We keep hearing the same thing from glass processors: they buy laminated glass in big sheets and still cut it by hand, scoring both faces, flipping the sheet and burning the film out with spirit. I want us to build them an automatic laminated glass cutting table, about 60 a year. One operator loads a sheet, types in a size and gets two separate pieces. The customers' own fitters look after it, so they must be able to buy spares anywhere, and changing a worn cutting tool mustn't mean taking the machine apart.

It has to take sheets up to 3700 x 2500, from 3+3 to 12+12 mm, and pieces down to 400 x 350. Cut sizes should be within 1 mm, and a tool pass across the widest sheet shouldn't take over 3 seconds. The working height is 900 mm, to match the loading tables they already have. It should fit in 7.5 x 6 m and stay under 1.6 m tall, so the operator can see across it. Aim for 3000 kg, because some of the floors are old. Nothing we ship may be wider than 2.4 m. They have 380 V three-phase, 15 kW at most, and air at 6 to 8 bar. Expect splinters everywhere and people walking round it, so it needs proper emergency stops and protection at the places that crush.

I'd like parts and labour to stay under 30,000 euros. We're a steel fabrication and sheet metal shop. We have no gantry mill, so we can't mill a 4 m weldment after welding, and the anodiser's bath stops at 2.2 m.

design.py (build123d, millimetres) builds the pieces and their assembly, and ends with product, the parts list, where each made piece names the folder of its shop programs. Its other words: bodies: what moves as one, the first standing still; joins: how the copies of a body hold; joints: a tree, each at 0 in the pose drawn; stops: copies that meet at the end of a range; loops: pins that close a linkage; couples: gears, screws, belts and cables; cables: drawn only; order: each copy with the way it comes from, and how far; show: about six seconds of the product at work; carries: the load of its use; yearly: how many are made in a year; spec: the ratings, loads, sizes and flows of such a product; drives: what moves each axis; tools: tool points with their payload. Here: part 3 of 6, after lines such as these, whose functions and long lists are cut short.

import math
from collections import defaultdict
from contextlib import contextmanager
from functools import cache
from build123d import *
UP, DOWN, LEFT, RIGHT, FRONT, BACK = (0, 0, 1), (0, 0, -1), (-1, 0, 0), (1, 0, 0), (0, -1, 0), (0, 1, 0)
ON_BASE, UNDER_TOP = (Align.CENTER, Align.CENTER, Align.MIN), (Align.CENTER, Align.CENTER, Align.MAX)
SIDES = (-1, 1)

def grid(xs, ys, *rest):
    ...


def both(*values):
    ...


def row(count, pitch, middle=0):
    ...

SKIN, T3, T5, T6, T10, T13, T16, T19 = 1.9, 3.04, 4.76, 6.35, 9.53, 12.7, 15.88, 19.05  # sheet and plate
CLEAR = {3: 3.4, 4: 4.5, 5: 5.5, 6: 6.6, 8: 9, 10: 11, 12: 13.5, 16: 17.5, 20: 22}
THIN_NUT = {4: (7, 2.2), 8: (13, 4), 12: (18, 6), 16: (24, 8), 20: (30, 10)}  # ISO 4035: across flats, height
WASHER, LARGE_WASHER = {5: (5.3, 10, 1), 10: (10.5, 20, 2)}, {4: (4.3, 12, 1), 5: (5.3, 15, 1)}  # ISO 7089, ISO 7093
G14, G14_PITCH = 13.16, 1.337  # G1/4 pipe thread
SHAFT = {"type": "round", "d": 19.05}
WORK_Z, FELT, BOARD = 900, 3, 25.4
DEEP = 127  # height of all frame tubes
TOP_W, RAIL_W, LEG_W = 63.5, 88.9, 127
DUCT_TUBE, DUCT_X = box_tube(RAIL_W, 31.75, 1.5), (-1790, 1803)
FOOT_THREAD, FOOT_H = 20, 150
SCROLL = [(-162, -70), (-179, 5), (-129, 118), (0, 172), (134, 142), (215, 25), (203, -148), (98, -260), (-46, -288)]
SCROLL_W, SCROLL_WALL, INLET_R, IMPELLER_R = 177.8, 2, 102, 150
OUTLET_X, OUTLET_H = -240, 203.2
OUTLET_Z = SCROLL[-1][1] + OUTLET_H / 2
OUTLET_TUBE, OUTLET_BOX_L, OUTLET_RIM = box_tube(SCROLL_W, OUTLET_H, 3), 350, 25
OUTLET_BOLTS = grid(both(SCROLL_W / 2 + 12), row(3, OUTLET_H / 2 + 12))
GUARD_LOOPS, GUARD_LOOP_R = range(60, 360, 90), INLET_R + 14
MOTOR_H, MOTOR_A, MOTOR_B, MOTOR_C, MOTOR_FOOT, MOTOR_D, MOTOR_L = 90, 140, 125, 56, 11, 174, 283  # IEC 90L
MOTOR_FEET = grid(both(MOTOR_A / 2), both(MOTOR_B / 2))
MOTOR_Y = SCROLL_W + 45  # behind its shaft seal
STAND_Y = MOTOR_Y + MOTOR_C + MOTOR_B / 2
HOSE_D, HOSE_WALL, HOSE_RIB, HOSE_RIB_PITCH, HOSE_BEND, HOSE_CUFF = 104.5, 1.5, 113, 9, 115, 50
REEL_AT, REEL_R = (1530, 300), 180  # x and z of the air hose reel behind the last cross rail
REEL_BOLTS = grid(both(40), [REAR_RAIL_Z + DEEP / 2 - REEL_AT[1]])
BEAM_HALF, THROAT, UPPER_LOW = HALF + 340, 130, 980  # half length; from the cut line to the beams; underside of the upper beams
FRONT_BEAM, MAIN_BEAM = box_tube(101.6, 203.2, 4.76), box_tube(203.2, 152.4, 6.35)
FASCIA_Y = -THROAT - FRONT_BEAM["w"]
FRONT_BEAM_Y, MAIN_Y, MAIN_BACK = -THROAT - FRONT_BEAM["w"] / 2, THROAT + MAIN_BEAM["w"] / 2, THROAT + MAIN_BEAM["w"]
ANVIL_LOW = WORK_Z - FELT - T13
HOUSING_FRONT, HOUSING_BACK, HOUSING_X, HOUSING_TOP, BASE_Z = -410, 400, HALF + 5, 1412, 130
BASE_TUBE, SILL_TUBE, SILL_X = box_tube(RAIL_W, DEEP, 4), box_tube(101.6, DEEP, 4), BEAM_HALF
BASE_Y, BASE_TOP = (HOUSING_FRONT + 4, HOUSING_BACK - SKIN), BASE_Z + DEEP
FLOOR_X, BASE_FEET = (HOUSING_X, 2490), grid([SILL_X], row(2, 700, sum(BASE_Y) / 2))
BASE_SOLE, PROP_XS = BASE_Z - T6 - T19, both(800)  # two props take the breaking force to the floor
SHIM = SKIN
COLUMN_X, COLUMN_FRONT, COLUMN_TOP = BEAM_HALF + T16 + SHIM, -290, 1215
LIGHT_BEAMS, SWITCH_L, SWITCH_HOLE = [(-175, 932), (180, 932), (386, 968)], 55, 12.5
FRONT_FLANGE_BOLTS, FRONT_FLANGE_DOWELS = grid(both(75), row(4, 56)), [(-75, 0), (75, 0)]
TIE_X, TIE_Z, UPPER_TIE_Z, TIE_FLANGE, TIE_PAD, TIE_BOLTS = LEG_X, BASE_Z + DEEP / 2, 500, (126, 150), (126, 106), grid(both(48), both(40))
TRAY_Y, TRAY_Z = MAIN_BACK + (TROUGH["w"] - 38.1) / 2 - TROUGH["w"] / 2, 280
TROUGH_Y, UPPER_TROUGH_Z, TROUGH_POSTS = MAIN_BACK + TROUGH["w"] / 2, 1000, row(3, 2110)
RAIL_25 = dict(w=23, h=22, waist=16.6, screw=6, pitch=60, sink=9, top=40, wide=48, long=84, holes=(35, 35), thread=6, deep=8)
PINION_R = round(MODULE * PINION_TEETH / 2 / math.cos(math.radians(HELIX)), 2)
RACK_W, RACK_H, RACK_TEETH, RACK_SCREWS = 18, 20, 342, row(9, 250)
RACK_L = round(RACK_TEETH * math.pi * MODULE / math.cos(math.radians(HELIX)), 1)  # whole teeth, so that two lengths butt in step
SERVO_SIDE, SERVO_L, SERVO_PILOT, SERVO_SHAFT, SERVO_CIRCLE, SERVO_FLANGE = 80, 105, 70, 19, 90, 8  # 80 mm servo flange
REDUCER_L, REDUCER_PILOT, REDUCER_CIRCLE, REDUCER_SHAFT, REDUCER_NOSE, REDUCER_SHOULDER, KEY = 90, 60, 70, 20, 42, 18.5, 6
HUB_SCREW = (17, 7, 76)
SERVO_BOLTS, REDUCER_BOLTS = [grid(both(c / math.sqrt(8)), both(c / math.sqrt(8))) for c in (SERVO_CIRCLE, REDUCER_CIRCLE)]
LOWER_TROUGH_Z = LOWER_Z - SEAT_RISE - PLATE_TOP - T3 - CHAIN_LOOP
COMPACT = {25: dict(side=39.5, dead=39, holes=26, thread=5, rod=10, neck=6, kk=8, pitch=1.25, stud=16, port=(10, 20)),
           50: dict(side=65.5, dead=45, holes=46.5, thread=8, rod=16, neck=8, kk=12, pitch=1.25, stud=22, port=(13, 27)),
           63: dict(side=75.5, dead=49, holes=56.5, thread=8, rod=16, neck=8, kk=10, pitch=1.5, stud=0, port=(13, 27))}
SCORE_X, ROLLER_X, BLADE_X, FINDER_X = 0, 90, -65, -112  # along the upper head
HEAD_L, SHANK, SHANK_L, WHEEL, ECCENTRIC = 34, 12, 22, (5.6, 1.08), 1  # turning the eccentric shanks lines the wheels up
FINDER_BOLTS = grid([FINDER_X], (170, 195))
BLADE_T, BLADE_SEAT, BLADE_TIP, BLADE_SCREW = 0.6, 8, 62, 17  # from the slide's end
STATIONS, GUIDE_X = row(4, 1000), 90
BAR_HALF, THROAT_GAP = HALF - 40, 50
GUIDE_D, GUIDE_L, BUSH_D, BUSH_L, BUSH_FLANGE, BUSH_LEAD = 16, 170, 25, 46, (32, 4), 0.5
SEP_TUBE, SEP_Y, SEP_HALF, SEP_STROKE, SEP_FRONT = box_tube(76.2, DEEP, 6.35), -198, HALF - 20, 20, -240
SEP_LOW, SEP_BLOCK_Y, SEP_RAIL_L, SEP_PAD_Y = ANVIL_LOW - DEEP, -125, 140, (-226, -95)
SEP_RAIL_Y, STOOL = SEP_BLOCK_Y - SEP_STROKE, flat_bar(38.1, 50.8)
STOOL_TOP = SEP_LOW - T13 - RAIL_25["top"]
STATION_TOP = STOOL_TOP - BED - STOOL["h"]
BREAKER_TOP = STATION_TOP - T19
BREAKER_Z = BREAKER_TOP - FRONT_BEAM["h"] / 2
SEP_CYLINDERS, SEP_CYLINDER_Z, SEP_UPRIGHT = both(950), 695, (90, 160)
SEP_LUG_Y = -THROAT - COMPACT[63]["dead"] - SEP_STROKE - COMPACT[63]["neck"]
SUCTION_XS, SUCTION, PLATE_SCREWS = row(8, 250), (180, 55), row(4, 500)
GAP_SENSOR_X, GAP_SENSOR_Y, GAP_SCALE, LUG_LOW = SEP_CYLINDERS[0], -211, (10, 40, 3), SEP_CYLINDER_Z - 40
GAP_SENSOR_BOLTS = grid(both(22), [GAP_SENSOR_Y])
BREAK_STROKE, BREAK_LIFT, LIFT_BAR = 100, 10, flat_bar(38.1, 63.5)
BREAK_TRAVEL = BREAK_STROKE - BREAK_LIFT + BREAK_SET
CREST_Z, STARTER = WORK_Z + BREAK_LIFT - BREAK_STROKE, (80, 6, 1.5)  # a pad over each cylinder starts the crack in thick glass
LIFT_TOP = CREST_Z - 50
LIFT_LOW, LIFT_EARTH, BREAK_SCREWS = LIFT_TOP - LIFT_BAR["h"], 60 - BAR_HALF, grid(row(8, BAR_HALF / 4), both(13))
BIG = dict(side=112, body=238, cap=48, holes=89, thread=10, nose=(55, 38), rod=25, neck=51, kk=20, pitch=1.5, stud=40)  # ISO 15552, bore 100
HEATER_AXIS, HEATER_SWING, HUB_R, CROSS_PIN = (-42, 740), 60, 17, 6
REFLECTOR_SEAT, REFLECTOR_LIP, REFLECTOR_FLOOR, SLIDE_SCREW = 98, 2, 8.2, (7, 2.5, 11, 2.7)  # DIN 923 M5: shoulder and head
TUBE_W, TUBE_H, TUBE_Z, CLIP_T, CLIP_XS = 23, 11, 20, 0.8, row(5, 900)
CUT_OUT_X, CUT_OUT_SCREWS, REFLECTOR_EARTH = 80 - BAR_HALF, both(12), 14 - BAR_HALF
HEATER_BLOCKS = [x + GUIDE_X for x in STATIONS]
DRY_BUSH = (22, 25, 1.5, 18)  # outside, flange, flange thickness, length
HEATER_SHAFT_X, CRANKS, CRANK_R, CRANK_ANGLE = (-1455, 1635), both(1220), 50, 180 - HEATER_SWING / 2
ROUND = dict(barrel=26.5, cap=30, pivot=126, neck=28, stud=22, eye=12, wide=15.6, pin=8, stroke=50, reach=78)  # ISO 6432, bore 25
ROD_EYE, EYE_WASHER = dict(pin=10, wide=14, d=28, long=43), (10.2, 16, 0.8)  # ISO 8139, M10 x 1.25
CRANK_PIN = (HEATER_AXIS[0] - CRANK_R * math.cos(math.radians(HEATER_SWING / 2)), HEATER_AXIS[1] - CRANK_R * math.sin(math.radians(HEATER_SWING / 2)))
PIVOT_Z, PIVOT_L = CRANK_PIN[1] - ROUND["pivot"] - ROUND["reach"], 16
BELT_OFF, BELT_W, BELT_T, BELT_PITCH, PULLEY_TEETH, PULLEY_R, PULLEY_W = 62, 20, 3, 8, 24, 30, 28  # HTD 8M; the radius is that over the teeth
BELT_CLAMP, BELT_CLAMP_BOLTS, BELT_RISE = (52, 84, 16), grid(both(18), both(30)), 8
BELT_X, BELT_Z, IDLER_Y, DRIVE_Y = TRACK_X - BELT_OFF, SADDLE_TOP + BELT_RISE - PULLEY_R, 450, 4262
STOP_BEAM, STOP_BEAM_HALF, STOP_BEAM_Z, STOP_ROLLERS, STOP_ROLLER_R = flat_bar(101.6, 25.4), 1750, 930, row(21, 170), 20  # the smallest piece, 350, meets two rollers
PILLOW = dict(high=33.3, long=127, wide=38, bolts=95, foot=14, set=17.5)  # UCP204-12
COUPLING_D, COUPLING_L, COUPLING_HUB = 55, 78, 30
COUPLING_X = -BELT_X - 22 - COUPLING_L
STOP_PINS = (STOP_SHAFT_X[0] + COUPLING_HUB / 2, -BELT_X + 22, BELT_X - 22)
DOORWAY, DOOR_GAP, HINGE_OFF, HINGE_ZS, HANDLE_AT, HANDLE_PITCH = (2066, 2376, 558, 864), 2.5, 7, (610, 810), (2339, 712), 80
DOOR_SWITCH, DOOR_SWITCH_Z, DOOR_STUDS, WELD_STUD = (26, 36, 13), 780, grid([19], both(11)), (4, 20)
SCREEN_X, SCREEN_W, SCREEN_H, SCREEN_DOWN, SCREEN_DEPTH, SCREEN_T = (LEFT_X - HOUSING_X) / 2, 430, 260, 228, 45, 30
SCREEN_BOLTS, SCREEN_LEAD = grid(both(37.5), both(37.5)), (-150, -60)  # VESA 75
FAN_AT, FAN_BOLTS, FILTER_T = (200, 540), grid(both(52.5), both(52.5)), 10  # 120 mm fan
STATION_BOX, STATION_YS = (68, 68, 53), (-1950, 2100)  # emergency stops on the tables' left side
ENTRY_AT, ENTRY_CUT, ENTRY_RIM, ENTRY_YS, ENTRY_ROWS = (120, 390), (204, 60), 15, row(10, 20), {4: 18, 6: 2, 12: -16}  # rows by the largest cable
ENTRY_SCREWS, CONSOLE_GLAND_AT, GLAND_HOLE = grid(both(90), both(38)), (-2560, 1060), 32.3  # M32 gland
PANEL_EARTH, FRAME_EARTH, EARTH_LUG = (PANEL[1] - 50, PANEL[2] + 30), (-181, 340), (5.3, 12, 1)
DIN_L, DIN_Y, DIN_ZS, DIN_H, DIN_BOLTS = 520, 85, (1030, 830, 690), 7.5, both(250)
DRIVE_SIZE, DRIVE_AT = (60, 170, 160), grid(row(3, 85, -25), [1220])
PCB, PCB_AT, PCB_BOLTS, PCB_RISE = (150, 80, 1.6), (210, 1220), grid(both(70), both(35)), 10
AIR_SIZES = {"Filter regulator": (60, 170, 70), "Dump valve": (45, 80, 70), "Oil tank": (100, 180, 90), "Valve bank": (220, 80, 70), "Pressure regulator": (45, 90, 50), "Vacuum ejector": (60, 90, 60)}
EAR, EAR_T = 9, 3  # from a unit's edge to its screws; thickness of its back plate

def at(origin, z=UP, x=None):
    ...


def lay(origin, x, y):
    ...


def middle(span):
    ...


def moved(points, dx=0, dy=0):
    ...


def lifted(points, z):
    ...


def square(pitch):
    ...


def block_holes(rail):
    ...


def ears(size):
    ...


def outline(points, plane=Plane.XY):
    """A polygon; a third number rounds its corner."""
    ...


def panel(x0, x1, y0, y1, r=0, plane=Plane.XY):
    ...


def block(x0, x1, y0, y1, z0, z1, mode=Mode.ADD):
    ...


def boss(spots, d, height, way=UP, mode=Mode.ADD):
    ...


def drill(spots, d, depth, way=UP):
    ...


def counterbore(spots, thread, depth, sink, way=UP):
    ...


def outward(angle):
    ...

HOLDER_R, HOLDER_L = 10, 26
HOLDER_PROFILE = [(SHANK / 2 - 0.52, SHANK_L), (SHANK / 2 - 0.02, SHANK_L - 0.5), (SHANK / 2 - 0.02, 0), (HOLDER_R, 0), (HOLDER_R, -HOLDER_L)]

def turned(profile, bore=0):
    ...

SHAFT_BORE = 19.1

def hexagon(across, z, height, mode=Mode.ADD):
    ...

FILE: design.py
def make_tapping_screw(d, long):
    with BuildPart() as screw:
        Cylinder(0.95 * d, 0.8 * d, align=ON_BASE)
        Cylinder(d / 2, long, align=UNDER_TOP)
        block(-d / 2, d / 2, -d / 8, d / 8, 0.4 * d, d, Mode.SUBTRACT)
        block(-d / 8, d / 8, -d / 2, d / 2, 0.4 * d, d, Mode.SUBTRACT)
    return screw.part


def make_nut(d, across, high):
    with BuildPart() as nut:
        hexagon(across, 0, high)
        drill([(0, 0)], d, high)
    return nut.part


def make_lock_nut():
    with BuildPart() as nut:
        hexagon(13, 0, 6.8)
        boss([(0, 0)], 12, 9.2)  # nylon ring
        drill([(0, 0)], 8, 9.2)
    return nut.part


def make_ring(bore, outside, high):
    with BuildPart() as ring:
        Cylinder(outside / 2, high, align=ON_BASE)
        drill([(0, 0)], bore, high)
    return ring.part


def make_pin(d, long):
    with BuildPart() as pin:
        Cylinder(d / 2, long, align=ON_BASE)
        chamfer(pin.edges().filter_by(GeomType.CIRCLE), d / 12)
    return pin.part


def make_shoulder_screw(d, long, thread):
    with BuildPart() as screw:
        Cylinder(d / 2 - 0.02, long, align=ON_BASE)
        Cylinder(thread / 2, 1.5 * thread, align=UNDER_TOP)
        boss([(0, 0, long)], 1.55 * d, 0.7 * d)
        hexagon(d / 2, long + 0.3 * d, d, Mode.SUBTRACT)
    return screw.part


def make_slide_screw():
    shoulder, long, head, high = SLIDE_SCREW
    with BuildPart() as screw:
        Cylinder(shoulder / 2, long, align=ON_BASE)
        Cylinder(2.5, 7, align=UNDER_TOP)
        boss([(0, 0, long)], head, high)
        block(-head, head, -0.6, 0.6, long + high / 2, long + high, Mode.SUBTRACT)
    return screw.part


def make_idler_bolt():
    with BuildPart() as bolt:
        Cylinder(5.98, 30, align=ON_BASE)
        Cylinder(5, 15, align=UNDER_TOP)
        hexagon(18, 30, 8)
    return bolt.part


def make_buffer(d, long, thread):
    with BuildPart() as buffer:
        Cylinder(d / 2, long, align=ON_BASE)
        fillet(buffer.edges().sort_by(Axis.Z)[-1], d / 8)
        Cylinder(thread / 2, 1.5 * thread, align=UNDER_TOP)
    return buffer.part


def make_levelling_foot():
    with BuildPart() as foot:
        revolve(outline([(0, 0), (40, 0), (40, 7), (16, 20), (FOOT_THREAD / 2, 20), (FOOT_THREAD / 2, FOOT_H), (0, FOOT_H)], Plane.XZ), Axis.Z)
        hexagon(24, 20, 10)
    return foot.part


# ================================================================ guides and drives
def rail_section(rail, play=0):
    w, n, h = rail["w"] / 2 + play, rail["waist"] / 2 + play, rail["h"]
    half = [(w, -play), (w, 0.45 * h), (n, 0.58 * h), (n, 0.68 * h), (w, 0.8 * h), (w, h + play)]
    return outline(half + [(-y, z) for y, z in half[::-1]], Plane.YZ)


def make_rail(rail, long, holes):
    with BuildPart() as bar:
        extrude(rail_section(rail), amount=long / 2, both=True)
        counterbore(grid(row(holes, rail["pitch"]), [0], rail["h"]), rail["screw"], rail["h"], rail["sink"], DOWN)
    return bar.part


def make_rail_block(rail):
    long, wide, top = rail["long"] / 2, rail["wide"] / 2, rail["top"]
    with BuildPart() as runner:
        block(-0.7 * long, 0.7 * long, -wide, wide, 0.2 * top, top)
        block(-long, long, 0.5 - wide, wide - 0.5, 0.2 * top, top - 1)  # end caps and wipers
        extrude(rail_section(rail, 0.05), amount=long, both=True, mode=Mode.SUBTRACT)
        drill(lifted(block_holes(rail), top), rail["thread"], rail["deep"], DOWN)
    return runner.part


def make_rack():
    with BuildPart() as rack:  # drawn to its pitch line
        Box(RACK_L, RACK_W, RACK_H, align=ON_BASE)
        counterbore(grid(RACK_SCREWS, [0], RACK_H), 6, RACK_H, 7, DOWN)
    return rack.part


def keyed_bore(z0, z1):
    drill([(0, 0, z0)], REDUCER_SHAFT, z1 - z0)
    block(0, REDUCER_SHAFT / 2 + 2.8, -KEY / 2, KEY / 2, z0, z1, Mode.SUBTRACT)


PINION_W = REDUCER_NOSE - REDUCER_SHOULDER + 0.5


def make_pinion():
    with BuildPart() as pinion:  # drawn to its pitch circle
        Cylinder(PINION_R, PINION_W, align=ON_BASE)
        chamfer(pinion.edges().filter_by(GeomType.CIRCLE), 1)
        keyed_bore(0, PINION_W)
    return pinion.part


def make_reducer_case():
    half = SERVO_SIDE / 2
    with BuildPart() as case:
        Cylinder(half, REDUCER_L - 25, align=ON_BASE)
        Cylinder(REDUCER_PILOT / 2 - 0.02, 3, align=UNDER_TOP)
        extrude(panel(-half, half, -half, half, 6, Plane.XY.offset(REDUCER_L)), amount=-25)
        drill([(0, 0, -3)], 25.1, 3 + 15)
        drill([(0, 0, 15)], 56, 30)  # ring gear
        drill([(0, 0, 45)], 35.1, REDUCER_L - 45)
        drill([(0, 0, 62)], 52, REDUCER_L - 62)
        drill([HUB_SCREW], 10, half, BACK)  # for the key
        drill([(0, 0, REDUCER_L)], SERVO_PILOT + 0.05, 4, DOWN)
        drill(REDUCER_BOLTS, 6, 12)
        drill(lifted(SERVO_BOLTS, REDUCER_L), 6, 14, DOWN)
    return case.part


def make_reducer_output():
    with BuildPart() as shaft:
        boss([(0, 0, -REDUCER_NOSE)], REDUCER_SHAFT, REDUCER_NOSE)
        boss([(0, 0, -REDUCER_SHOULDER)], 25, REDUCER_SHOULDER + 16)
        boss([(0, 0, 15.1)], 55, 29.8)  # planet carrier
        block(0, REDUCER_SHAFT / 2 + 2.5, -KEY / 2, KEY / 2, 2 - REDUCER_NOSE, -2 - REDUCER_SHOULDER)
        drill([(0, 0, -REDUCER_NOSE)], 6, 16)
        drill([(0, 0, 25)], 15, 20)
    return shaft.part


def make_reducer_input():
    with BuildPart() as sun:
        boss([(0, 0, 45.2)], 35, REDUCER_L - 50)
        boss([(0, 0, 26)], 14.5, 20)
        boss([(0, 0, 66)], 50, REDUCER_L - 70.8)  # slit clamping collar
        drill([(0, 0, REDUCER_L)], SERVO_SHAFT, 36, DOWN)
        block(0, 26, -0.75, 0.75, 62, REDUCER_L, Mode.SUBTRACT)
        drill([HUB_SCREW], 9, 20, BACK)
        drill([HUB_SCREW], CLEAR[5], HUB_SCREW[1], FRONT)
        drill([HUB_SCREW], 5, 30, FRONT)
    return sun.part


def make_servo_case():
    half = SERVO_SIDE / 2
    with BuildPart() as case:
        extrude(panel(-half, half, -half, half, 6), amount=SERVO_L - 25)
        drill(lifted(SERVO_BOLTS, SERVO_FLANGE), 22, SERVO_L)
        drill(SERVO_BOLTS, CLEAR[6], SERVO_FLANGE)
        boss([(0, 0, SERVO_L - 25)], 66, 25)  # encoder
        Cylinder(SERVO_PILOT / 2, 3, align=UNDER_TOP)
        block(-12, 12, half - 1, half + 14, 45, 70)  # power plug
        block(-10, 10, 28, half + 14, SERVO_L - 20, SERVO_L - 4)  # encoder plug
        drill([(0, 0, -3)], SERVO_SHAFT + 0.1, SERVO_L - 10)
        drill([(0, 0, 14.9)], 41, 55.2)
    return case.part


def make_servo_rotor():
    with BuildPart() as rotor:
        boss([(0, 0, -35)], SERVO_SHAFT, SERVO_L + 20)
        boss([(0, 0, 15)], 40, 55)
    return rotor.part


def air_ports(spots, d=10, proud=11):
    boss(spots, d, proud + 1, FRONT)  # flow controls with push-in ends


def make_compact_body(bore, stroke):
    c = COMPACT[bore]
    half, long = c["side"] / 2, c["dead"] + stroke
    with BuildPart() as body:
        extrude(panel(-half, half, -half, half, half / 5), amount=long)
        for s in SIDES:  # grooves for the reed switches
            block(s * half - 2.5, s * half + 2.5, -2.6, 2.6, 14, long - 14, Mode.SUBTRACT)
        air_ports([(0, 1 - half, z) for z in (7, long - 7)], *c["port"])
        drill([(0, 0, 14)], bore, long - 28)
        drill([(0, 0, 14)], c["rod"] + 0.1, long)
        drill(square(c["holes"]), c["thread"], 13.5)
    return body.part


def make_compact_rod(bore, stroke):
    c = COMPACT[bore]
    top = c["dead"] + stroke + c["neck"]
    with BuildPart() as rod:
        boss([(0, 0, 14)], bore - 0.1, c["dead"] - 28)  # piston
        boss([(0, 0, 14)], c["rod"], top - 14)
        if c["stud"]:
            boss([(0, 0, top)], c["kk"], c["stud"])
        else:
            drill([(0, 0, top)], c["kk"], 20, DOWN)
    return rod.part


def make_breaker_cylinder():
    half, long, cap = BIG["side"] / 2, BIG["body"], BIG["cap"]
    with BuildPart() as body:
        for z in (0, cap - long):
            extrude(panel(-half, half, -half, half, 10, Plane.XY.offset(z)), amount=-cap)
        extrude(panel(2 - half, half - 2, 2 - half, half - 2, 22), amount=-long)
        boss([(0, 0)], *BIG["nose"])
        air_ports([(0, 1 - half, z) for z in (-cap / 2, cap / 2 - long)])
        drill([(0, 0, -cap)], 100, long - 2 * cap, DOWN)
        drill([(0, 0, -cap)], BIG["rod"] + 0.1, long)
        drill(square(BIG["holes"]), BIG["thread"], 18, DOWN)
    return body.part


def make_breaker_rod():
    low = BIG["cap"] - BIG["body"]
    with BuildPart() as rod:
        boss([(0, 0, low)], 99.9, BIG["body"] - 2 * BIG["cap"] - BREAK_STROKE)  # piston
        boss([(0, 0, low)], BIG["rod"], BIG["neck"] - low)
        boss([(0, 0, BIG["neck"])], BIG["kk"], BIG["stud"])
    return rod.part


def make_heater_cylinder():
    eye, long = ROUND["eye"], ROUND["pivot"]
    with BuildPart() as body:  # origin on its rear pivot
        boss([(0, 0, eye)], ROUND["barrel"], long - eye)
        boss([(0, 0, eye), (0, 0, long - 17)], ROUND["cap"], 17)
        boss([(0, 0, long)], 22, 22)
        extrude(outline([(-11, -11, 10), (11, -11, 10), (11, eye), (-11, eye)], Plane.YZ), amount=ROUND["wide"] / 2, both=True)
        boss([(0, 13, z) for z in (eye + 8.5, long - 8.5)], 10, 12, BACK)
        drill([(-eye, 0, 0)], ROUND["pin"], 2 * eye, RIGHT)
        drill([(0, 0, eye + 17)], 25, ROUND["stroke"] + 28)
        drill([(0, 0, eye + 17)], 10.1, long)
    return body.part


def make_heater_rod():
    low, pin = ROUND["eye"] + 17, ROUND["pivot"] + ROUND["reach"]
    with BuildPart() as rod:
        boss([(0, 0, low)], 24.9, 28)  # piston
        boss([(0, 0, low)], 10, pin - low)
        boss([(0, 0, pin - ROD_EYE["long"])], ROD_EYE["wide"] - 1, ROD_EYE["long"] - 8)
        boss([(-ROD_EYE["wide"] / 2, 0, pin)], ROD_EYE["d"], ROD_EYE["wide"], RIGHT)
        drill([(-ROD_EYE["wide"], 0, pin)], ROD_EYE["pin"], 2 * ROD_EYE["wide"], RIGHT)
    return rod.part


def make_guide_rod(long):
    with BuildPart() as rod:
        add(make_pin(GUIDE_D, long))
        drill([(0, 0)], 10, 22)
    return rod.part


def make_dry_bush():
    d, flange, lip, long = DRY_BUSH
    return turned([(flange / 2, lip), (flange / 2, 0), (d / 2, 0), (d / 2, -long)], SHAFT_BORE + 0.05)


def make_heater_tube():
    with BuildPart() as tube:
        with BuildSketch(Plane.YZ):
            with Locations(*grid(both((TUBE_W - TUBE_H) / 2), [0])):
                Circle(TUBE_H / 2)
            Rectangle(TUBE_W - TUBE_H, TUBE_H / 2)
        extrude(amount=BAR_HALF - 30, both=True)
    return tube.part

def make_tube_clip():
    floor, x = REFLECTOR_FLOOR - TUBE_Z, TUBE_W / 2
    with BuildPart() as clip:  # origin in the middle of the tube
        with BuildSketch(Plane.YZ):
            SlotOverall(TUBE_W + 2 * CLIP_T, TUBE_H + 2 * CLIP_T)
            with Locations((0, floor)):
                Rectangle(2 * x - 4, -floor, align=(Align.CENTER, Align.MIN))
            SlotOverall(TUBE_W, TUBE_H, mode=Mode.SUBTRACT)
            with Locations((0, floor + CLIP_T)):
                Rectangle(2 * x - 4 - 2 * CLIP_T, 30, align=(Align.CENTER, Align.MIN), mode=Mode.SUBTRACT)
        extrude(amount=7.5, both=True)
        drill([(0, 0, floor)], CLEAR[4], CLIP_T)
    return clip.part


def make_cut_out():
    with BuildPart() as switch:
        extrude(panel(-16, 16, -5, 5, 4), amount=0.6)  # bracket
        boss([(0, 0)], 16.2, 4.5)
        boss([(0, 0)], 15, 13)
        for y in both(5):  # tabs
            block(-3.15, 3.15, y - 0.4, y + 0.4, 13, 22)
        drill(grid(CUT_OUT_SCREWS, [0]), CLEAR[3], 0.6)
    return switch.part


def make_suction_pad():
    w, h, high = SUCTION[0] / 2, SUCTION[1] / 2, WORK_Z - ANVIL_LOW
    with BuildPart() as pad:
        extrude(panel(-w, w, -h, h, 12), amount=high)
        extrude(panel(4 - w, w - 4, 4 - h, h - 4, 8, Plane.XY.offset(high)), amount=-2, mode=Mode.SUBTRACT)
        boss([(0, 0)], G14, 8, DOWN)  # its hollow centre screw
        drill([(0, 0, -8)], 6, 8 + high)
    return pad.part


def make_vacuum_fitting():
    with BuildPart() as fitting:
        hexagon(17, 0, 16)
        boss([(0, 0)], G14, 8, DOWN)
        drill([(0, 0, -8)], 8, 24)
    return fitting.part


def make_cutting_head():
    with BuildPart() as head:  # swivel holder with its oil cup
        add(turned([*HOLDER_PROFILE[:4], (HOLDER_R, -18), (5.5, -22)]))
        boss([(ECCENTRIC, 0, -20)], 8, HEAD_L - 21.5, DOWN)
        boss([(ECCENTRIC, -WHEEL[1] / 2, WHEEL[0] / 2 - HEAD_L)], *WHEEL, BACK)
    return head.part


def make_blade():
    with BuildPart() as blade:
        extrude(outline([(-9, -BLADE_SEAT), (9, -BLADE_SEAT), (9, -BLADE_TIP), (-9, -HOLDER_L - 2)], Plane.XZ), amount=BLADE_T / 2, both=True)
        drill([(0, -1, -BLADE_SCREW)], CLEAR[4], 2, BACK)
        for s in SIDES:  # bevelled from both faces to an edge of 20 degrees
            split(bisect_by=Plane((9, 0, -BLADE_TIP), z_dir=(BLADE_TIP - HOLDER_L - 2, s * 220, 18)))
    return blade.part


def make_proximity_switch():
    with BuildPart() as switch:
        boss([(0, 0)], 12, SWITCH_L)
    return switch.part


def make_light_barrier():
    with BuildPart() as cell:
        boss([(0, 0)], 12, SWITCH_L)
        drill([(0, 0)], 8, 1)  # lens
    return cell.part


def make_edge_finder():
    with BuildPart() as sensor:
        block(-7, 7, -19, 19, 0, 12)
        boss([(0, 19, 6)], 6, 10, BACK)
        drill(moved(FINDER_BOLTS, -FINDER_X, -middle([y for _, y in FINDER_BOLTS])), CLEAR[3], 12)
    return sensor.part


def make_gap_encoder():
    with BuildPart() as head:
        block(-15, 15, -9, 9, 0, LUG_LOW - GAP_SCALE[2] - 1 - BREAKER_TOP)
        block(-28, 28, -8, 8, 0, 4)
        drill([(x, 0) for x, _ in GAP_SENSOR_BOLTS], CLEAR[4], 4)
    return head.part


def make_gap_scale():
    with BuildPart() as scale:
        Box(*GAP_SCALE, align=UNDER_TOP)
    return scale.part


def make_stop_roller():
    with BuildPart() as roller:
        boss([(0, 0, -3)], 2 * STOP_ROLLER_R, STOP_BEAM_Z - WORK_Z - 6, DOWN)
        boss([(0, 0)], 16, 3, DOWN)
        boss([(0, 0)], 10, 20)
    return roller.part


def make_belt():
    with BuildPart() as belt:  # an open length whose ends meet in the clamp, drawn closed and without teeth
        with BuildSketch():
            SlotCenterToCenter(DRIVE_Y - IDLER_Y, 2 * (PULLEY_R + BELT_T))
            SlotCenterToCenter(DRIVE_Y - IDLER_Y, 2 * PULLEY_R, mode=Mode.SUBTRACT)
        extrude(amount=BELT_W / 2, both=True)
    return belt.part


def make_belt_clamp():
    w, long, high = BELT_CLAMP
    with BuildPart() as clamp:
        extrude(panel(-w / 2, w / 2, -long / 2, long / 2, 3), amount=high)
        block(-BELT_W / 2 - 0.5, BELT_W / 2 + 0.5, -long, long, BELT_RISE, BELT_RISE + BELT_T, Mode.SUBTRACT)
        drill(BELT_CLAMP_BOLTS, 5, high)
    return clamp.part


def pulley_profile():
    rim, inner, outer = PULLEY_R + BELT_T, BELT_W / 2 + 1.5, PULLEY_W / 2
    return [(rim, outer), (rim, inner), (PULLEY_R, inner), (PULLEY_R, -inner), (rim, -inner), (rim, -outer)]


def make_pulley():
    with BuildPart() as pulley:
        add(turned([(16, 30), (16, PULLEY_W / 2), *pulley_profile()], SHAFT_BORE))
        drill([(-20, 0, BELT_X - STOP_PINS[2])], CROSS_PIN, 40, RIGHT)
    return pulley.part


def make_idler():
    return turned(pulley_profile(), 12)


def make_coupling():
    with BuildPart() as coupling:
        boss([(0, 0), (0, 0, COUPLING_L - COUPLING_HUB)], COUPLING_D, COUPLING_HUB)
        boss([(0, 0)], COUPLING_D - 3, COUPLING_L)  # jaws and spider
        keyed_bore(0, COUPLING_HUB)
        drill([(0, 0, COUPLING_HUB)], SHAFT_BORE, COUPLING_L)
        drill([(0, -COUPLING_D / 2, STOP_PINS[0] - COUPLING_X)], CROSS_PIN, COUPLING_D, BACK)
    return coupling.part


def make_pillow_block():
    high, long, wide = PILLOW["high"], PILLOW["long"] / 2, PILLOW["wide"] / 2
    with BuildPart() as housing:  # origin on the shaft, which runs along X
        block(-wide, wide, -long, long, -high, PILLOW["foot"] - high)
        boss([(-13, 0, 0)], 63, 26, RIGHT)
        drill([(-13, 0, 0)], 28.3, 26, RIGHT)
        drill(grid([0], both(PILLOW["bolts"] / 2), -high), 12, PILLOW["foot"])
    return housing.part


def make_pillow_insert():
    with BuildPart() as ring:
        boss([(-13, 0, 0)], 28.2, 35, RIGHT)
        drill([(-13, 0, 0)], SHAFT["d"], 35, RIGHT)
        drill([(PILLOW["set"], 0, 0)], 6, 15)
    return ring.part


# ================================================================ blower and hoses
def scroll_section(inset):
    """Seen from the inlet, which is at the origin; the outlet points to -X."""
    points = [Vector(p) - Vector(p).normalized() * inset for p in SCROLL]
    low, high = SCROLL[-1][1] + inset, SCROLL[-1][1] + OUTLET_H - inset
    with BuildSketch(Plane.XZ) as shape:
        with BuildLine():
            Spline(*points[:-1], (points[-1].X, low))
            Polyline((points[-1].X, low), (OUTLET_X, low), (OUTLET_X, high), (points[0].X + 6, high), points[0])
        make_face()
    return shape.sketch


def make_blower_scroll():
    rim_w, rim_h = SCROLL_W / 2 + OUTLET_RIM, OUTLET_H / 2 + OUTLET_RIM
    with BuildPart() as scroll:
        extrude(scroll_section(0), amount=SCROLL_W, dir=BACK)
        block(OUTLET_X, OUTLET_X + 4, -OUTLET_RIM, SCROLL_W / 2 + rim_w, OUTLET_Z - rim_h, OUTLET_Z + rim_h)
        boss([(0, 0, 0)], 2 * INLET_R + 56, 3, FRONT)  # inlet ring and its screws
        boss([(p.X, 0, p.Y) for p in (outward(a) * (INLET_R + 40) for a in range(30, 390, 60))], 9, 4, FRONT)
        block(-176, -122, -1.5, 0, -264, -190)  # rating plate
        extrude(outline([(OUTLET_X + 4, -90), (-155, -90), (-172, -15), (OUTLET_X + 4, -62)], Plane.XZ.offset(-12)), amount=-3)  # gusset
        extrude(scroll_section(SCROLL_WALL).moved(Pos(0, SCROLL_WALL, 0)), amount=SCROLL_W - 2 * SCROLL_WALL, dir=BACK, mode=Mode.SUBTRACT)
        drill([(0, -3, 0)], 2 * INLET_R, 6, BACK)
        drill([(0, SCROLL_W, 0)], 26, SCROLL_WALL, FRONT)
        drill([(OUTLET_X, SCROLL_W / 2 + y, OUTLET_Z + z) for y, z in OUTLET_BOLTS], CLEAR[6], 4, RIGHT)
    return scroll.part


def make_blower_guard():
    with BuildPart() as guard:
        with BuildSketch(Plane.XY):
            with Locations(*grid(row(9, 10, INLET_R - 40), [-7])):
                Rectangle(2.5, 2.5)
        revolve(axis=Axis.Y)
        with BuildSketch(Plane.XZ.offset(3)):  # spokes, which end in loops on the inlet ring
            for angle in GUARD_LOOPS:
                with Locations(outward(angle) * (INLET_R + 2) / 2):
                    Rectangle(INLET_R + 2, 2.5, rotation=angle)
                with Locations(outward(angle) * GUARD_LOOP_R):
                    SlotOverall(28, 12, rotation=angle)
                    SlotOverall(22, 6, rotation=angle, mode=Mode.SUBTRACT)
        extrude(amount=3.5)
    return guard.part


def make_blower_motor():
    r, front = MOTOR_D / 2, MOTOR_Y
    with BuildPart() as motor:
        with BuildSketch(Plane.XZ.offset(-front - 25)):
            Circle(r - 14)
            with PolarLocations(r - 9, 28):  # fins
                Rectangle(16, 3)
        extrude(amount=-(MOTOR_L - 115))
        block(-r + 5, r - 5, front + MOTOR_C - 15, front + MOTOR_C + MOTOR_B + 15, -MOTOR_H, MOTOR_FOOT - MOTOR_H)
        block(-40, 40, front + MOTOR_C - 15, front + MOTOR_C + MOTOR_B + 15, -MOTOR_H, -r + 20)
        boss([(0, front, 0)], MOTOR_D - 24, 25, BACK)
        boss([(0, SCROLL_W, 0)], 90, front - SCROLL_W, BACK)
        block(-45, 45, front + 40, front + 135, r - 20, r + 45)  # terminal box
        drill([(0, SCROLL_W, 0)], 24.1, MOTOR_L - 55, BACK)
        drill([(0, front + 39.9, 0)], 81, 120.2, BACK)
        drill(lifted(moved(MOTOR_FEET, 0, STAND_Y), -MOTOR_H), 10, MOTOR_FOOT)
    return motor.part


def make_blower_cowl():
    with BuildPart() as cowl:
        boss([(0, MOTOR_Y + MOTOR_L - 90, 0)], MOTOR_D, 90, BACK)
        fillet(cowl.edges().filter_by(GeomType.CIRCLE).sort_by(Axis.Y)[-1], 20)
        drill([(0, MOTOR_Y + MOTOR_L - 90, 0)], MOTOR_D - 44, 80, BACK)
        block(-MOTOR_H, MOTOR_H, MOTOR_Y, MOTOR_Y + MOTOR_C + MOTOR_B + 15, -MOTOR_H, 20 - MOTOR_D / 2, Mode.SUBTRACT)
    return cowl.part


def make_blower_rotor():
    with BuildPart() as rotor:
        with BuildSketch(Plane.XZ.offset(-15)):
            with PolarLocations(IMPELLER_R - 21, 16):  # vanes
                Rectangle(38, 2, rotation=35)
        extrude(amount=-(SCROLL_W - 32))
        boss([(0, SCROLL_W - 18, 0)], 2 * IMPELLER_R, 3, BACK)
        boss([(0, SCROLL_W - 55, 0)], 50, 40, BACK)
        boss([(0, SCROLL_W - 20, 0)], 24, MOTOR_L - 40, BACK)
        boss([(0, MOTOR_Y + 40, 0)], 80, 120, BACK)
    return rotor.part


def make_air_hose(turns):
    with BuildLine(Plane.YZ) as line:
        FilletPolyline(*turns, radius=HOSE_BEND)
    path, long = line.wire(), line.wire().length
    steps = 2 * round((long - 2 * HOSE_CUFF) / HOSE_RIB_PITCH / 2)
    runs = [2, *row(steps + 1, (long - 2 * HOSE_CUFF) / steps, long / 2), long - 2]
    planes = [Plane(path @ (s / long), x_dir=RIGHT, z_dir=path % (s / long)) for s in runs]
    ribs = [HOSE_D, *[HOSE_RIB if k % 2 else HOSE_D for k in range(steps + 1)], HOSE_D]
    with BuildPart() as hose:
        for wall, mode in ((0, Mode.ADD), (HOSE_WALL, Mode.SUBTRACT)):
            add(Solid.make_loft([Wire.make_circle(d / 2 - wall, plane) for d, plane in zip(ribs, planes)], ruled=True), mode=mode)
    return hose.part


def make_hose_clip():
    with BuildPart() as clip:
        Cylinder(HOSE_D / 2 + 0.8, 12)
        block(HOSE_D / 2, HOSE_D / 2 + 10, -12, 12, -6, 6)
        Cylinder(HOSE_D / 2, 12, mode=Mode.SUBTRACT)
    return clip.part


def make_duct_bush():
    w, h, wall = DUCT_TUBE["w"] / 2, DUCT_TUBE["h"] / 2, DUCT_TUBE["wall"] + 0.05
    with BuildPart() as bush:
        extrude(panel(-w, w, -h, h, DUCT_TUBE["r"]), amount=3)
        extrude(panel(wall - w, w - wall, wall - h, h - wall, wall), amount=-12)
        extrude(panel(3.5 - w, w - 3.5, 3.5 - h, h - 3.5, 3), amount=12, both=True, mode=Mode.SUBTRACT)
    return bush.part


def make_reel_drum():
    with BuildPart() as drum:
        block(-60, 60, REEL_BOLTS[0][1] - 25, 0, 0, 4)
        boss([(0, 0)], 100, 30)
        boss([(0, 0, 30)], 2 * REEL_R - 128, 70)
        drill([(0, 0, 34)], 2 * REEL_R - 136, 70)
        drill(REEL_BOLTS, CLEAR[6], 4)
        drill(lifted(REEL_BOLTS, 4), 20, 100)
    return drum.part


def make_reel_hose():
    with BuildPart() as coil:
        with BuildSketch(Plane.XZ):
            with Locations((REEL_R - 32, 65)):
                Rectangle(64, 48)
                with Locations(*grid(row(4, 16), both(24))):
                    Circle(7.5)
        revolve(axis=Axis.Z)
    return coil.part


# ================================================================ fittings of the housings
def make_hinge_arm():
    with BuildPart() as arm:  # origin on its pin
        extrude(outline([(-30, SKIN - HINGE_OFF), (-14, SKIN - HINGE_OFF), (-14, 12), (-3, 12), (-3, 0), (3, 0), (3, 18), (-20, 18), (-20, 1), (-30, 1)]), amount=-15)
        boss([(0, 0)], 9, 15, DOWN)
        boss([(0, 0)], 6, 16)
        boss([(0, 0, 15.2)], 9, 2)
    return arm.part


def make_hinge_sleeve():
    with BuildPart() as sleeve:
        boss([(0, 0)], 10, 15)
        block(0, 28, SKIN - HINGE_OFF, -1, 0, 15)
        drill([(0, 0)], 6.1, 15)
    return sleeve.part


def make_door_handle():
    half = HANDLE_PITCH / 2
    with BuildPart() as handle:
        extrude(outline([(-half - 6, 0), (-half + 6, 0), (-half + 6, 14, 6), (half - 6, 14, 6), (half - 6, 0), (half + 6, 0), (half + 6, 22, 12), (-half - 6, 22, 12)], Plane.XZ), amount=6, both=True)
        drill(grid(both(half), [0]), 4, 10)
    return handle.part


def make_door_catch():
    with BuildPart() as catch:
        Box(40, 46, 13, align=ON_BASE)
    return catch.part


def make_door_switch():
    """The switch or its magnet; the sensing face lies at x = 0."""
    w, h, d = DOOR_SWITCH
    with BuildPart() as switch:
        extrude(panel(0, w, -h / 2, h / 2, 2), amount=d)
        drill(DOOR_STUDS, CLEAR[4], d)
    return switch.part


def make_weld_stud():
    with BuildPart() as weld_stud:
        boss([(0, 0)], *WELD_STUD)
    return weld_stud.part


def make_panel_fitting(head_d, head_h, thread=22, behind=45):
    """A button, switch, gland or coupling that a ring nut holds in the sheet."""
    with BuildPart() as fitting:
        boss([(0, 0)], thread + 7, 5)
        boss([(0, 0, 5)], min(head_d, thread), head_h / 2)
        boss([(0, 0, 5 + head_h / 2)], head_d, head_h / 2)
        fillet(fitting.edges().sort_by(Axis.Z)[-1], head_h / 5)
        boss([(0, 0)], thread, 14, DOWN)
        boss([(0, 0)], thread - 2, behind, DOWN)
    return fitting.part


def make_cable_gland():
    with BuildPart() as gland:
        add(make_panel_fitting(34, 24, 32, 14))
        drill([(0, 0, -14)], 18, 50)
    return gland.part


def make_cable_entry():
    w, h = ENTRY_CUT[0] / 2, ENTRY_CUT[1] / 2
    with BuildPart() as plate:
        extrude(panel(-w - ENTRY_RIM, w + ENTRY_RIM, -h - ENTRY_RIM, h + ENTRY_RIM, 6), amount=EAR_T)
        extrude(panel(0.5 - w, w - 0.5, 0.5 - h, h - 0.5, 2), amount=-5)
        for d, v in ENTRY_ROWS.items():  # its membranes, as the cables pierce them
            drill(grid(ENTRY_YS, [v], -5), d, 5 + EAR_T)
        drill(ENTRY_SCREWS, CLEAR[4], EAR_T)
    return plate.part


def make_stop_station():
    w, h, d = STATION_BOX
    with BuildPart() as station:
        back_plate(STATION_BOX)
        extrude(panel(-w / 2, w / 2, -h / 2, h / 2, 6), amount=d)
        boss([(0, 0, d)], 28, 18)
        boss([(0, 0, d + 18)], 40, 13)
        fillet(station.edges().sort_by(Axis.Z)[-1], 5)
    return station.part


def make_touch_screen():
    w, h = SCREEN_W / 2 - 3, SCREEN_H / 2 - 4
    with BuildPart() as screen:
        extrude(panel(-w, w, -h, h, 5), amount=SCREEN_T)
        extrude(panel(18 - w, w - 18, 18 - h, h - 18, 0, Plane.XY.offset(SCREEN_T)), amount=-1.5, mode=Mode.SUBTRACT)
        drill(SCREEN_BOLTS, 4, 10)
    return screen.part


def make_fan():
    with BuildPart() as fan:
        extrude(panel(-60, 60, -60, 60, 5), amount=25)
        drill([(0, 0)], 114, 25)
        boss([(0, 0)], 44, 25)
        with Locations((0, 0, 12)):
            with PolarLocations(39, 7):
                Box(40, 22, 2, rotation=(35, 0, 0))
        drill(FAN_BOLTS, 4, 25)
    return fan.part


def make_fan_filter():
    with BuildPart() as cassette:  # its fleece lies behind the grille
        extrude(panel(-62, 62, -62, 62, 5), amount=FILTER_T)
        with BuildSketch():
            with GridLocations(1, 10, 1, 9):
                SlotOverall(92, 7)
        extrude(amount=FILTER_T, mode=Mode.SUBTRACT)
        drill(FAN_BOLTS, CLEAR[4], FILTER_T)
    return cassette.part


# ================================================================ electrical and air units
def make_din_rail():
    half = [(13.5, 0), (13.5, DIN_H - 1), (17.5, DIN_H - 1), (17.5, DIN_H), (12.5, DIN_H), (12.5, 1)]  # EN 60715, 35 x 7.5
    with BuildPart() as rail:
        extrude(outline(half + [(-y, z) for y, z in half[::-1]], Plane.YZ), amount=DIN_L / 2, both=True)
        drill(grid(DIN_BOLTS, [0]), CLEAR[4], 1)
    return rail.part


def make_din_unit(w, h, d, poles):
    with BuildPart() as unit:
        block(-w / 2, w / 2, -h / 2, h / 2, 4, 0.7 * d)
        block(-w / 2, w / 2, -h / 4, h / 4, 4, d)
        drill(grid(row(poles, w / poles), both(0.375 * h), 0.7 * d), 5, 6, DOWN)  # terminal screws
        block(-w, w, -17.5, 17.5, DIN_H - 1, DIN_H, Mode.SUBTRACT)
        block(-w, w, -15, 15, 0, DIN_H, Mode.SUBTRACT)
    return unit.part


def back_plate(size):
    w, h, _ = size
    block(-w / 2, w / 2, -h / 2 - 2 * EAR + 2, h / 2 + 2 * EAR - 2, 0, EAR_T)
    drill(ears(size), CLEAR[4], EAR_T)


def make_servo_drive():
    w, h, d = DRIVE_SIZE
    with BuildPart() as drive:
        back_plate(DRIVE_SIZE)
        block(-w / 2, w / 2, -h / 2, h / 2, 0, d - 12)
        for x in row(3, 6, w / 2 - 10):  # heat sink
            block(x - 2, x + 2, -h / 2, h / 2, 8, d / 2, Mode.SUBTRACT)
        for x, y0, y1 in ((-14, -70, 40), (14, -10, 45), (14, -65, -30)):  # power, control and encoder plugs
            block(x - 7, x + 7, y0, y1, d - 12, d)
    return drive.part


def make_filter_regulator():
    w, h, d = size = AIR_SIZES["Filter regulator"]
    with BuildPart() as unit:
        back_plate(size)
        block(-w / 2, w / 2, 0, 45, 0, d - 15)
        boss([(0, 45, 30)], 38, h / 2 - 45, BACK)  # knob
        boss([(0, 0, 30)], 46, h / 2, FRONT)  # bowl
        boss([(0, 22, d - 15)], 40, 15)  # gauge
    return unit.part


def make_air_unit(name):
    w, h, d = size = AIR_SIZES[name]
    with BuildPart() as unit:
        back_plate(size)
        extrude(panel(-w / 2, w / 2, -h / 2, h / 2, 5), amount=d - 10)
        boss(grid([0], both(h / 4), d - 10), 14, 10)
    return unit.part


def make_valve_bank():
    w, h, d = size = AIR_SIZES["Valve bank"]
    with BuildPart() as bank:
        back_plate(size)
        block(-w / 2, w / 2, -h / 2, h / 2, 0, 25)
        for x in row(10, 21):
            block(x - 9, x + 9, -h / 2, h / 2, 25, d - 10)
        boss(grid(row(10, 21), (-25, -5), d - 10), 10, 10)
    return bank.part


def make_standoff():
    with BuildPart() as post:
        hexagon(5.5, 0, PCB_RISE)
        boss([(0, 0)], 3, 6, DOWN)
        drill([(0, 0, PCB_RISE)], 3, 7, DOWN)
    return post.part


# ================================================================ where each copy goes, what holds it, and in which order
PLACES, BODIES, JOINS, ORDER, STANDARD = defaultdict(list), defaultdict(list, frame=[]), [], [], {}
JOINTS, COUPLES, LOOPS, STOPS, DRIVES = [], [], [], [], []
STEPS, MOVING, EARTHS = [ORDER], ["frame"], {}
SCREW_KINDS = {"Cap screw": "ISO4762", "Button screw": "ISO7380", "Sunk screw": "ISO10642", "Hex bolt": "ISO4017", "Set screw": "ISO4026"}
WORLD = Location()


def way(frame, v):
    return [round(c, 4) for c in (frame * Pos(*v)).position - frame.position]


def point(frame, p=(0, 0, 0)):
    return [round(c, 2) for c in (frame * Pos(*p)).position]


def copy_of(piece, place, body=None):
    PLACES[piece].append(place)
    name = f"{piece}-{len(PLACES[piece])}"
    if (body or MOVING[-1]) != "frame":
        BODIES[body or MOVING[-1]].append(name)
    return name


def placed(copy):
    piece, number = copy.rsplit("-", 1)
    return PLACES[piece][int(number) - 1]


def step(names, come, travel):
    moves = {"in_place": come} if isinstance(come, str) else {"path": come} if isinstance(come[0], tuple) else {"from": list(come), "travel": travel}
    STEPS[-1].append({"put": names, **moves})
    return names


def join(name, **joins):
    JOINS.extend([name, other, word] for word, others in joins.items() for other in ([others] if isinstance(others, str) else others))


def fit(piece, place, come=UP, travel=400, **joins):
    name = step([copy_of(piece, place)], come, travel)[0]
    join(name, **joins)
    return name


def fit_all(piece, places, come=UP, travel=400, **joins):
    names = step([copy_of(piece, place) for place in places], come, travel)
    for name in names:
        join(name, **joins)
    return names


def fit_unit(parts, come=UP, travel=400):
    """The parts of one bought unit, each as (piece, place, body)."""
    return step([copy_of(*part) for part in parts], come, travel)


def screws(kind, d, long, spots, out=UP, frame=WORLD, travel=0, path=None):
    """Machine screws and rod ends go in with thread-locker, but for earth studs and panes; those into the vacuum tube with sealant."""
    piece = f"{kind} {'M' if kind in SCREW_KINDS else ''}{d}x{long}"
    STANDARD[piece] = f"{SCREW_KINDS[kind]} M{d}x{long}" if kind in SCREW_KINDS else f"TAPPING {d}x{long}"
    return fit_all(piece, [frame * at(p, out) for p in spots], path or way(frame, out), travel or long + 2)


def washed(kind, d, long, spots, out=UP, frame=WORLD, large=True):
    """Screws, each on a washer. Those of covers and panes, on large washers, take a third of the usual torque."""
    fit_all(f"{'Large washer' if large else 'Washer'} M{d}", [frame * at(p, out) for p in spots], way(frame, out), 10)
    screws(kind, d, long, [Vector(p) + Vector(out) * (LARGE_WASHER if large else WASHER)[d][2] for p in spots], out, frame, long + (2 if large else 10))


def earth_screw(where, place):
    EARTHS[where] = place
    fit("Earth lug", place, way(place, UP), 10)
    screws("Cap screw", 5, 12, [(0, 0, EARTH_LUG[2])], UP, place)


def earth_stud(where, place, sheet):
    """A screw through bare sheet, with a lug and a nut on the side that place faces."""
    EARTHS[where] = place
    screws("Button screw", 5, 10 if sheet < T3 else 12 if sheet < T6 else 16, [(0, 0, -sheet)], DOWN, place)
    fit("Earth lug", place, way(place, UP), 10)
    fit("Nut M5", place * Pos(0, 0, EARTH_LUG[2]), way(place, UP), 10)


@contextmanager
def aside(group, come=UP, travel=800):
    STEPS.append([])
    yield
    steps = STEPS.pop()
    STEPS[-1].append({"group": group, "steps": steps})
    step(["@" + group], come, travel)


@contextmanager
def moving(body):
    MOVING.append(body)
    yield
    MOVING.pop()


def joint(name, kind, on, where, axis, span=None, **more):
    JOINTS.append({"name": name, "type": kind, "on": on, "moves": name, "at": list(where), "axis": list(axis), **({"range": list(span)} if span else {}), **more})


def air_drive(name, cylinder, stroke, newtons, speed, stop=None):
    DRIVES.append({"joint": name, "by": cylinder, "rated": newtons, "peak": round(newtons * 8 / 6), "speed": speed})  # at 6 and 8 bar
    STOPS.extend({"joint": name, "at": end, "between": pair} for end, pair in ((0, cylinder), (stroke, stop or cylinder)))


def along_y(origin):
    return lay(origin, BACK, LEFT)


def upright(x, y, span):
    return lay((x, y, middle(span)), UP, BACK)


def across(x):
    """Stands a plate drawn in y and z with its lower face at x."""
    return lay((x, 0, 0), BACK, UP)


def facing_front(y, x=0, z=0):
    """Stands a plate drawn in x and z with its back at y."""
    return lay((x, y, z), RIGHT, UP)


def feet(spots):
    fit_all("Foot nut", [Pos(x, y, z - THIN_NUT[20][1]) for x, y, z in spots], DOWN, 60)
    fit_all("Levelling foot", [Pos(x, y, 0) for x, y, _ in spots], DOWN, FOOT_H)


def servo_drive(frame, body, output, rotor, ratio, fixed_at, screw_paths=(None, None)):
    """A servo on its planetary reducer, screwed to a plate whose far face lies at fixed_at."""
    out = way(frame, UP)
    case, shaft, sun = fit_unit([(f"Reducer {ratio} to 1 {part}", frame, owner) for part, owner in (("case", body), ("output", output), ("input", rotor))], out, 100)
    screws("Cap screw", 6, 25 if fixed_at > T13 else 20, lifted(REDUCER_BOLTS, -fixed_at), DOWN, frame, 200, screw_paths[0])
    motor = fit_unit([("Servo motor", frame * Pos(0, 0, REDUCER_L), body), ("Servo rotor", frame * Pos(0, 0, REDUCER_L), rotor)], out, 100)
    join(motor[1], clamp=sun)
    screws("Cap screw", 6, 20, lifted(SERVO_BOLTS, REDUCER_L + SERVO_FLANGE), UP, frame, path=screw_paths[1])
    with moving(rotor):
        screws("Cap screw", 5, 20, [HUB_SCREW], BACK, frame, 60)
    COUPLES.append({"follows": rotor, "drive": output, "ratio": ratio, "between": [sun, shaft], "unit": True})
    return motor


# ---------------------------------------------------------------- bridge
def tie_pads(beam, y, z, s):
    fit_all("Tie pad", [lay((x, y, z), (-s, 0, 0), UP) for x in both(TIE_X)], (0, s, 0), weld=beam)


def bridge_base():
    front = fit("Front base beam", Pos(0, BASE_Y[0] + RAIL_W / 2, TIE_Z))
    rear = fit("Rear base beam", Pos(0, BASE_Y[1] - RAIL_W / 2, TIE_Z) * Rot(0, 0, 180))
    for s, beam, y in zip(SIDES, (front, rear), BASE_Y):
        tie_pads(beam, y, TIE_Z, s)
    for s in SIDES:
        sill = fit("Sill", lay((s * SILL_X, middle(BASE_Y), TIE_Z), (0, s, 0), (-s, 0, 0)), (s, 0, 0), weld=[front, rear])
        floor = fit("Floor plate", Pos(0, 0, BASE_Z - T6) if s > 0 else Pos(0, 0, BASE_Z) * Rot(0, 180, 0), DOWN, 100, weld=[sill, front, rear])
        fit_all("Foot plate", [Pos(s * x, y, BASE_SOLE) for x, y in BASE_FEET], DOWN, 100, weld=floor)
        column = fit("Column", across(COLUMN_X if s > 0 else -COLUMN_X - T19), weld=sill)
    fit("Valve plate", facing_front(COLUMN_FRONT), FRONT, weld=column)
    posts = fit_all("Trough post", [upright(x, TROUGH_Y, (BASE_TOP, LOWER_TROUGH_Z)) for x in TROUGH_POSTS], weld=rear)
    fit("Lower trough", Pos(0, TROUGH_Y, LOWER_TROUGH_Z), BACK, weld=posts)
    fit("Lower trough", Pos(0, TRAY_Y, TRAY_Z), FRONT, 100, weld=posts)
    feet([(s * x, y, BASE_SOLE) for s in SIDES for x, y in BASE_FEET])


def flanges(piece, beam, y, z, flip=1):
    return [fit(piece, lay((x, y, z), (0, flip, 0), (0, 0, flip)), (s, 0, 0), weld=beam) for s, x in ((-1, -BEAM_HALF - T16), (1, BEAM_HALF))]


def bolt_beam(ends, shim_piece, bolts, dowels, y, z, flip=1):
    for s, flange, column in zip(SIDES, ends, ("Column-1", "Column-2")):
        fit(shim_piece, lay((s * COLUMN_X - SHIM * (s > 0), y, z), (0, flip, 0), (0, 0, flip)), UP, 300)
        fit_all("Dowel", [at((s * (COLUMN_X + T19), y + u, z + flip * v), (-s, 0, 0)) for u, v in dowels], (s, 0, 0), 40, press=[flange, column])
        screws("Hex bolt", 16, 40, [(s * (COLUMN_X + T19), y + u, z + flip * v) for u, v in bolts], (s, 0, 0))


def breaker_beam():
    with aside("breaker beam"):
        beam = fit("Breaker beam", Pos(0, FRONT_BEAM_Y, BREAKER_Z))
        ends = flanges("Front flange", beam, FRONT_BEAM_Y, BREAKER_Z)
        tie_pads(beam, FASCIA_Y, UPPER_TIE_Z, -1)
        for x in PROP_XS:
            prop = fit("Beam prop", upright(x, FRONT_BEAM_Y, (BASE_SOLE + T19, BREAKER_TOP - FRONT_BEAM["h"])), DOWN, weld=beam)
            fit("Foot plate", Pos(x, FRONT_BEAM_Y, BASE_SOLE), DOWN, weld=prop)
        plates, stools = fit_all("Station plate", [Pos(x, 0, BREAKER_TOP) for x in STATIONS], weld=beam), []
        for x, plate in zip(STATIONS, plates):
            stools.append(fit("Rail stool", along_y((x, SEP_RAIL_Y, STATION_TOP + STOOL["h"] / 2)), weld=plate))
        fit_all("Cylinder upright", [facing_front(T13 - THROAT, x, SEP_CYLINDER_Z) for x in SEP_CYLINDERS], BACK, weld=beam)
        fit_all("Pivot lug", [lay((x + T16 / 2 - T13, CRANK_PIN[0], PIVOT_Z), BACK, UP) for x in CRANKS], BACK, weld=beam)
        for x, plate, stool in zip(STATIONS, plates, stools):
            fit("Guide bush", Pos(x + GUIDE_X, 0, BREAKER_TOP), DOWN, 60, press=plate)
            fit("Stool bed", along_y((x, SEP_RAIL_Y, STOOL_TOP)), "poured", glue=stool)
        feet(grid(PROP_XS, [FRONT_BEAM_Y], BASE_SOLE))
    bolt_beam(ends, "Front shim", FRONT_FLANGE_BOLTS, FRONT_FLANGE_DOWELS, FRONT_BEAM_Y, BREAKER_Z)


def breaking_bar():
    name = "breaking bar"
    cylinders = [fit_unit([("Breaker cylinder", Pos(x, 0, BREAKER_TOP), "frame"), ("Breaker rod", Pos(x, 0, BREAKER_TOP), name)], DOWN, 120) for x in STATIONS]
    screws("Cap screw", 10, 35, [(x + u, v, STATION_TOP) for x in STATIONS for u, v in square(BIG["holes"])])
    with moving(name):
        fit_all("Rod nut M20", [Pos(x, 0, LIFT_LOW - THIN_NUT[20][1]) for x in STATIONS], travel=60)
        with aside(name):
            fit("Lifting beam", Pos(0, 0, LIFT_TOP - LIFT_BAR["h"] / 2))
            fit_all("Stop rod", [at((x, 0, LIFT_LOW), DOWN) for x in HEATER_BLOCKS], DOWN)
            screws("Sunk screw", 10, 80, grid(HEATER_BLOCKS, [0], LIFT_TOP))
            earth_screw("lifting beam", at((LIFT_EARTH, 0, LIFT_LOW), DOWN))
            bars = [fit("Breaking bar", Pos(x, 0, LIFT_TOP)) for x in both(BAR_HALF / 2)]
            screws("Cap screw", 5, 16, lifted(BREAK_SCREWS, LIFT_TOP + 8))
            for x in STATIONS:
                fit("Starter pad", Pos(x, 0, CREST_Z), glue=bars[x > 0])
        nut_top = BREAKER_TOP - BUSH_FLANGE[1] - BREAK_TRAVEL
        nuts, _ = [fit_all("Stop nut", [at((x, 0, nut_top - k * THIN_NUT[16][1]), DOWN) for x in HEATER_BLOCKS], DOWN, 60) for k in (0, 1)]  # each locked by a second
    joint(name, "slide", "frame", (HEATER_BLOCKS[1], 0, STATION_TOP), UP, (0, BREAK_TRAVEL))
    air_drive(name, cylinders[0], BREAK_TRAVEL, 4 * 4712, 50, [nuts[0], "Guide bush-1"])

def separation_beam():
    name = "separation beam"
    fit_all("Separation rail", [along_y((x, SEP_RAIL_Y, STOOL_TOP)) for x in STATIONS])
    screws("Cap screw", 6, 30, grid(STATIONS, row(3, RAIL_25["pitch"], SEP_RAIL_Y), STOOL_TOP + RAIL_25["h"] - RAIL_25["sink"]))
    fit("Gap encoder", Pos(GAP_SENSOR_X, GAP_SENSOR_Y, BREAKER_TOP))
    screws("Cap screw", 4, 10, lifted(moved(GAP_SENSOR_BOLTS, GAP_SENSOR_X), BREAKER_TOP + 4))
    places = [at((x, -THROAT, SEP_CYLINDER_Z), FRONT, UP) for x in SEP_CYLINDERS]
    cylinders = [fit_unit([("Separation cylinder", place, "frame"), ("Separation rod", place, name)]) for place in places]
    screws("Cap screw", 8, 25, [(x + u, T13 - THROAT, SEP_CYLINDER_Z + v) for x in SEP_CYLINDERS for u, v in square(COMPACT[63]["holes"])], BACK)
    with moving(name):
        fit_all("Separation block", [along_y((x, SEP_BLOCK_Y, STOOL_TOP)) for x in STATIONS], FRONT, 300)
        with aside(name):
            tube = fit("Separation tube", Pos(0, SEP_Y, SEP_LOW + DEEP / 2))
            for s in SIDES:
                fit("Separation cap", lay((s * SEP_HALF, SEP_Y, SEP_LOW + DEEP / 2), (0, s, 0), UP), (s, 0, 0), weld=tube)
            fit_all("Block pad", [Pos(x, 0, SEP_LOW - T13) for x in STATIONS], DOWN, weld=tube)
            lugs = fit_all("Pull lug", [facing_front(SEP_LUG_Y, x, SEP_CYLINDER_Z) for x in SEP_CYLINDERS], DOWN, weld=tube)
            fit("Vacuum fitting", at((SEP_HALF - 60, SEP_Y, SEP_LOW), DOWN), DOWN, 30)
        screws("Cap screw", 6, 20, [p for x in STATIONS for p in lifted(moved(block_holes(RAIL_25), x, SEP_BLOCK_Y), SEP_LOW)])
        screws("Cap screw", 10, 25, grid(SEP_CYLINDERS, [SEP_LUG_Y - T13], SEP_CYLINDER_Z), FRONT)
        fit("Gap scale", Pos(GAP_SENSOR_X, GAP_SENSOR_Y + SEP_STROKE / 2, LUG_LOW), FRONT, 80, glue=lugs[0])
    joint(name, "slide", "frame", (STATIONS[1], SEP_BLOCK_Y, STOOL_TOP + RAIL_25["h"] / 2), FRONT, (0, SEP_STROKE))
    air_drive(name, cylinders[0], SEP_STROKE, 2 * 1870, 5)


HEATER_FRAME = Pos(0, *HEATER_AXIS) * Rot(HEATER_SWING, 0, 0)
LAMP_FRAME = HEATER_FRAME * Pos(0, -HEATER_AXIS[0], REFLECTOR_SEAT)
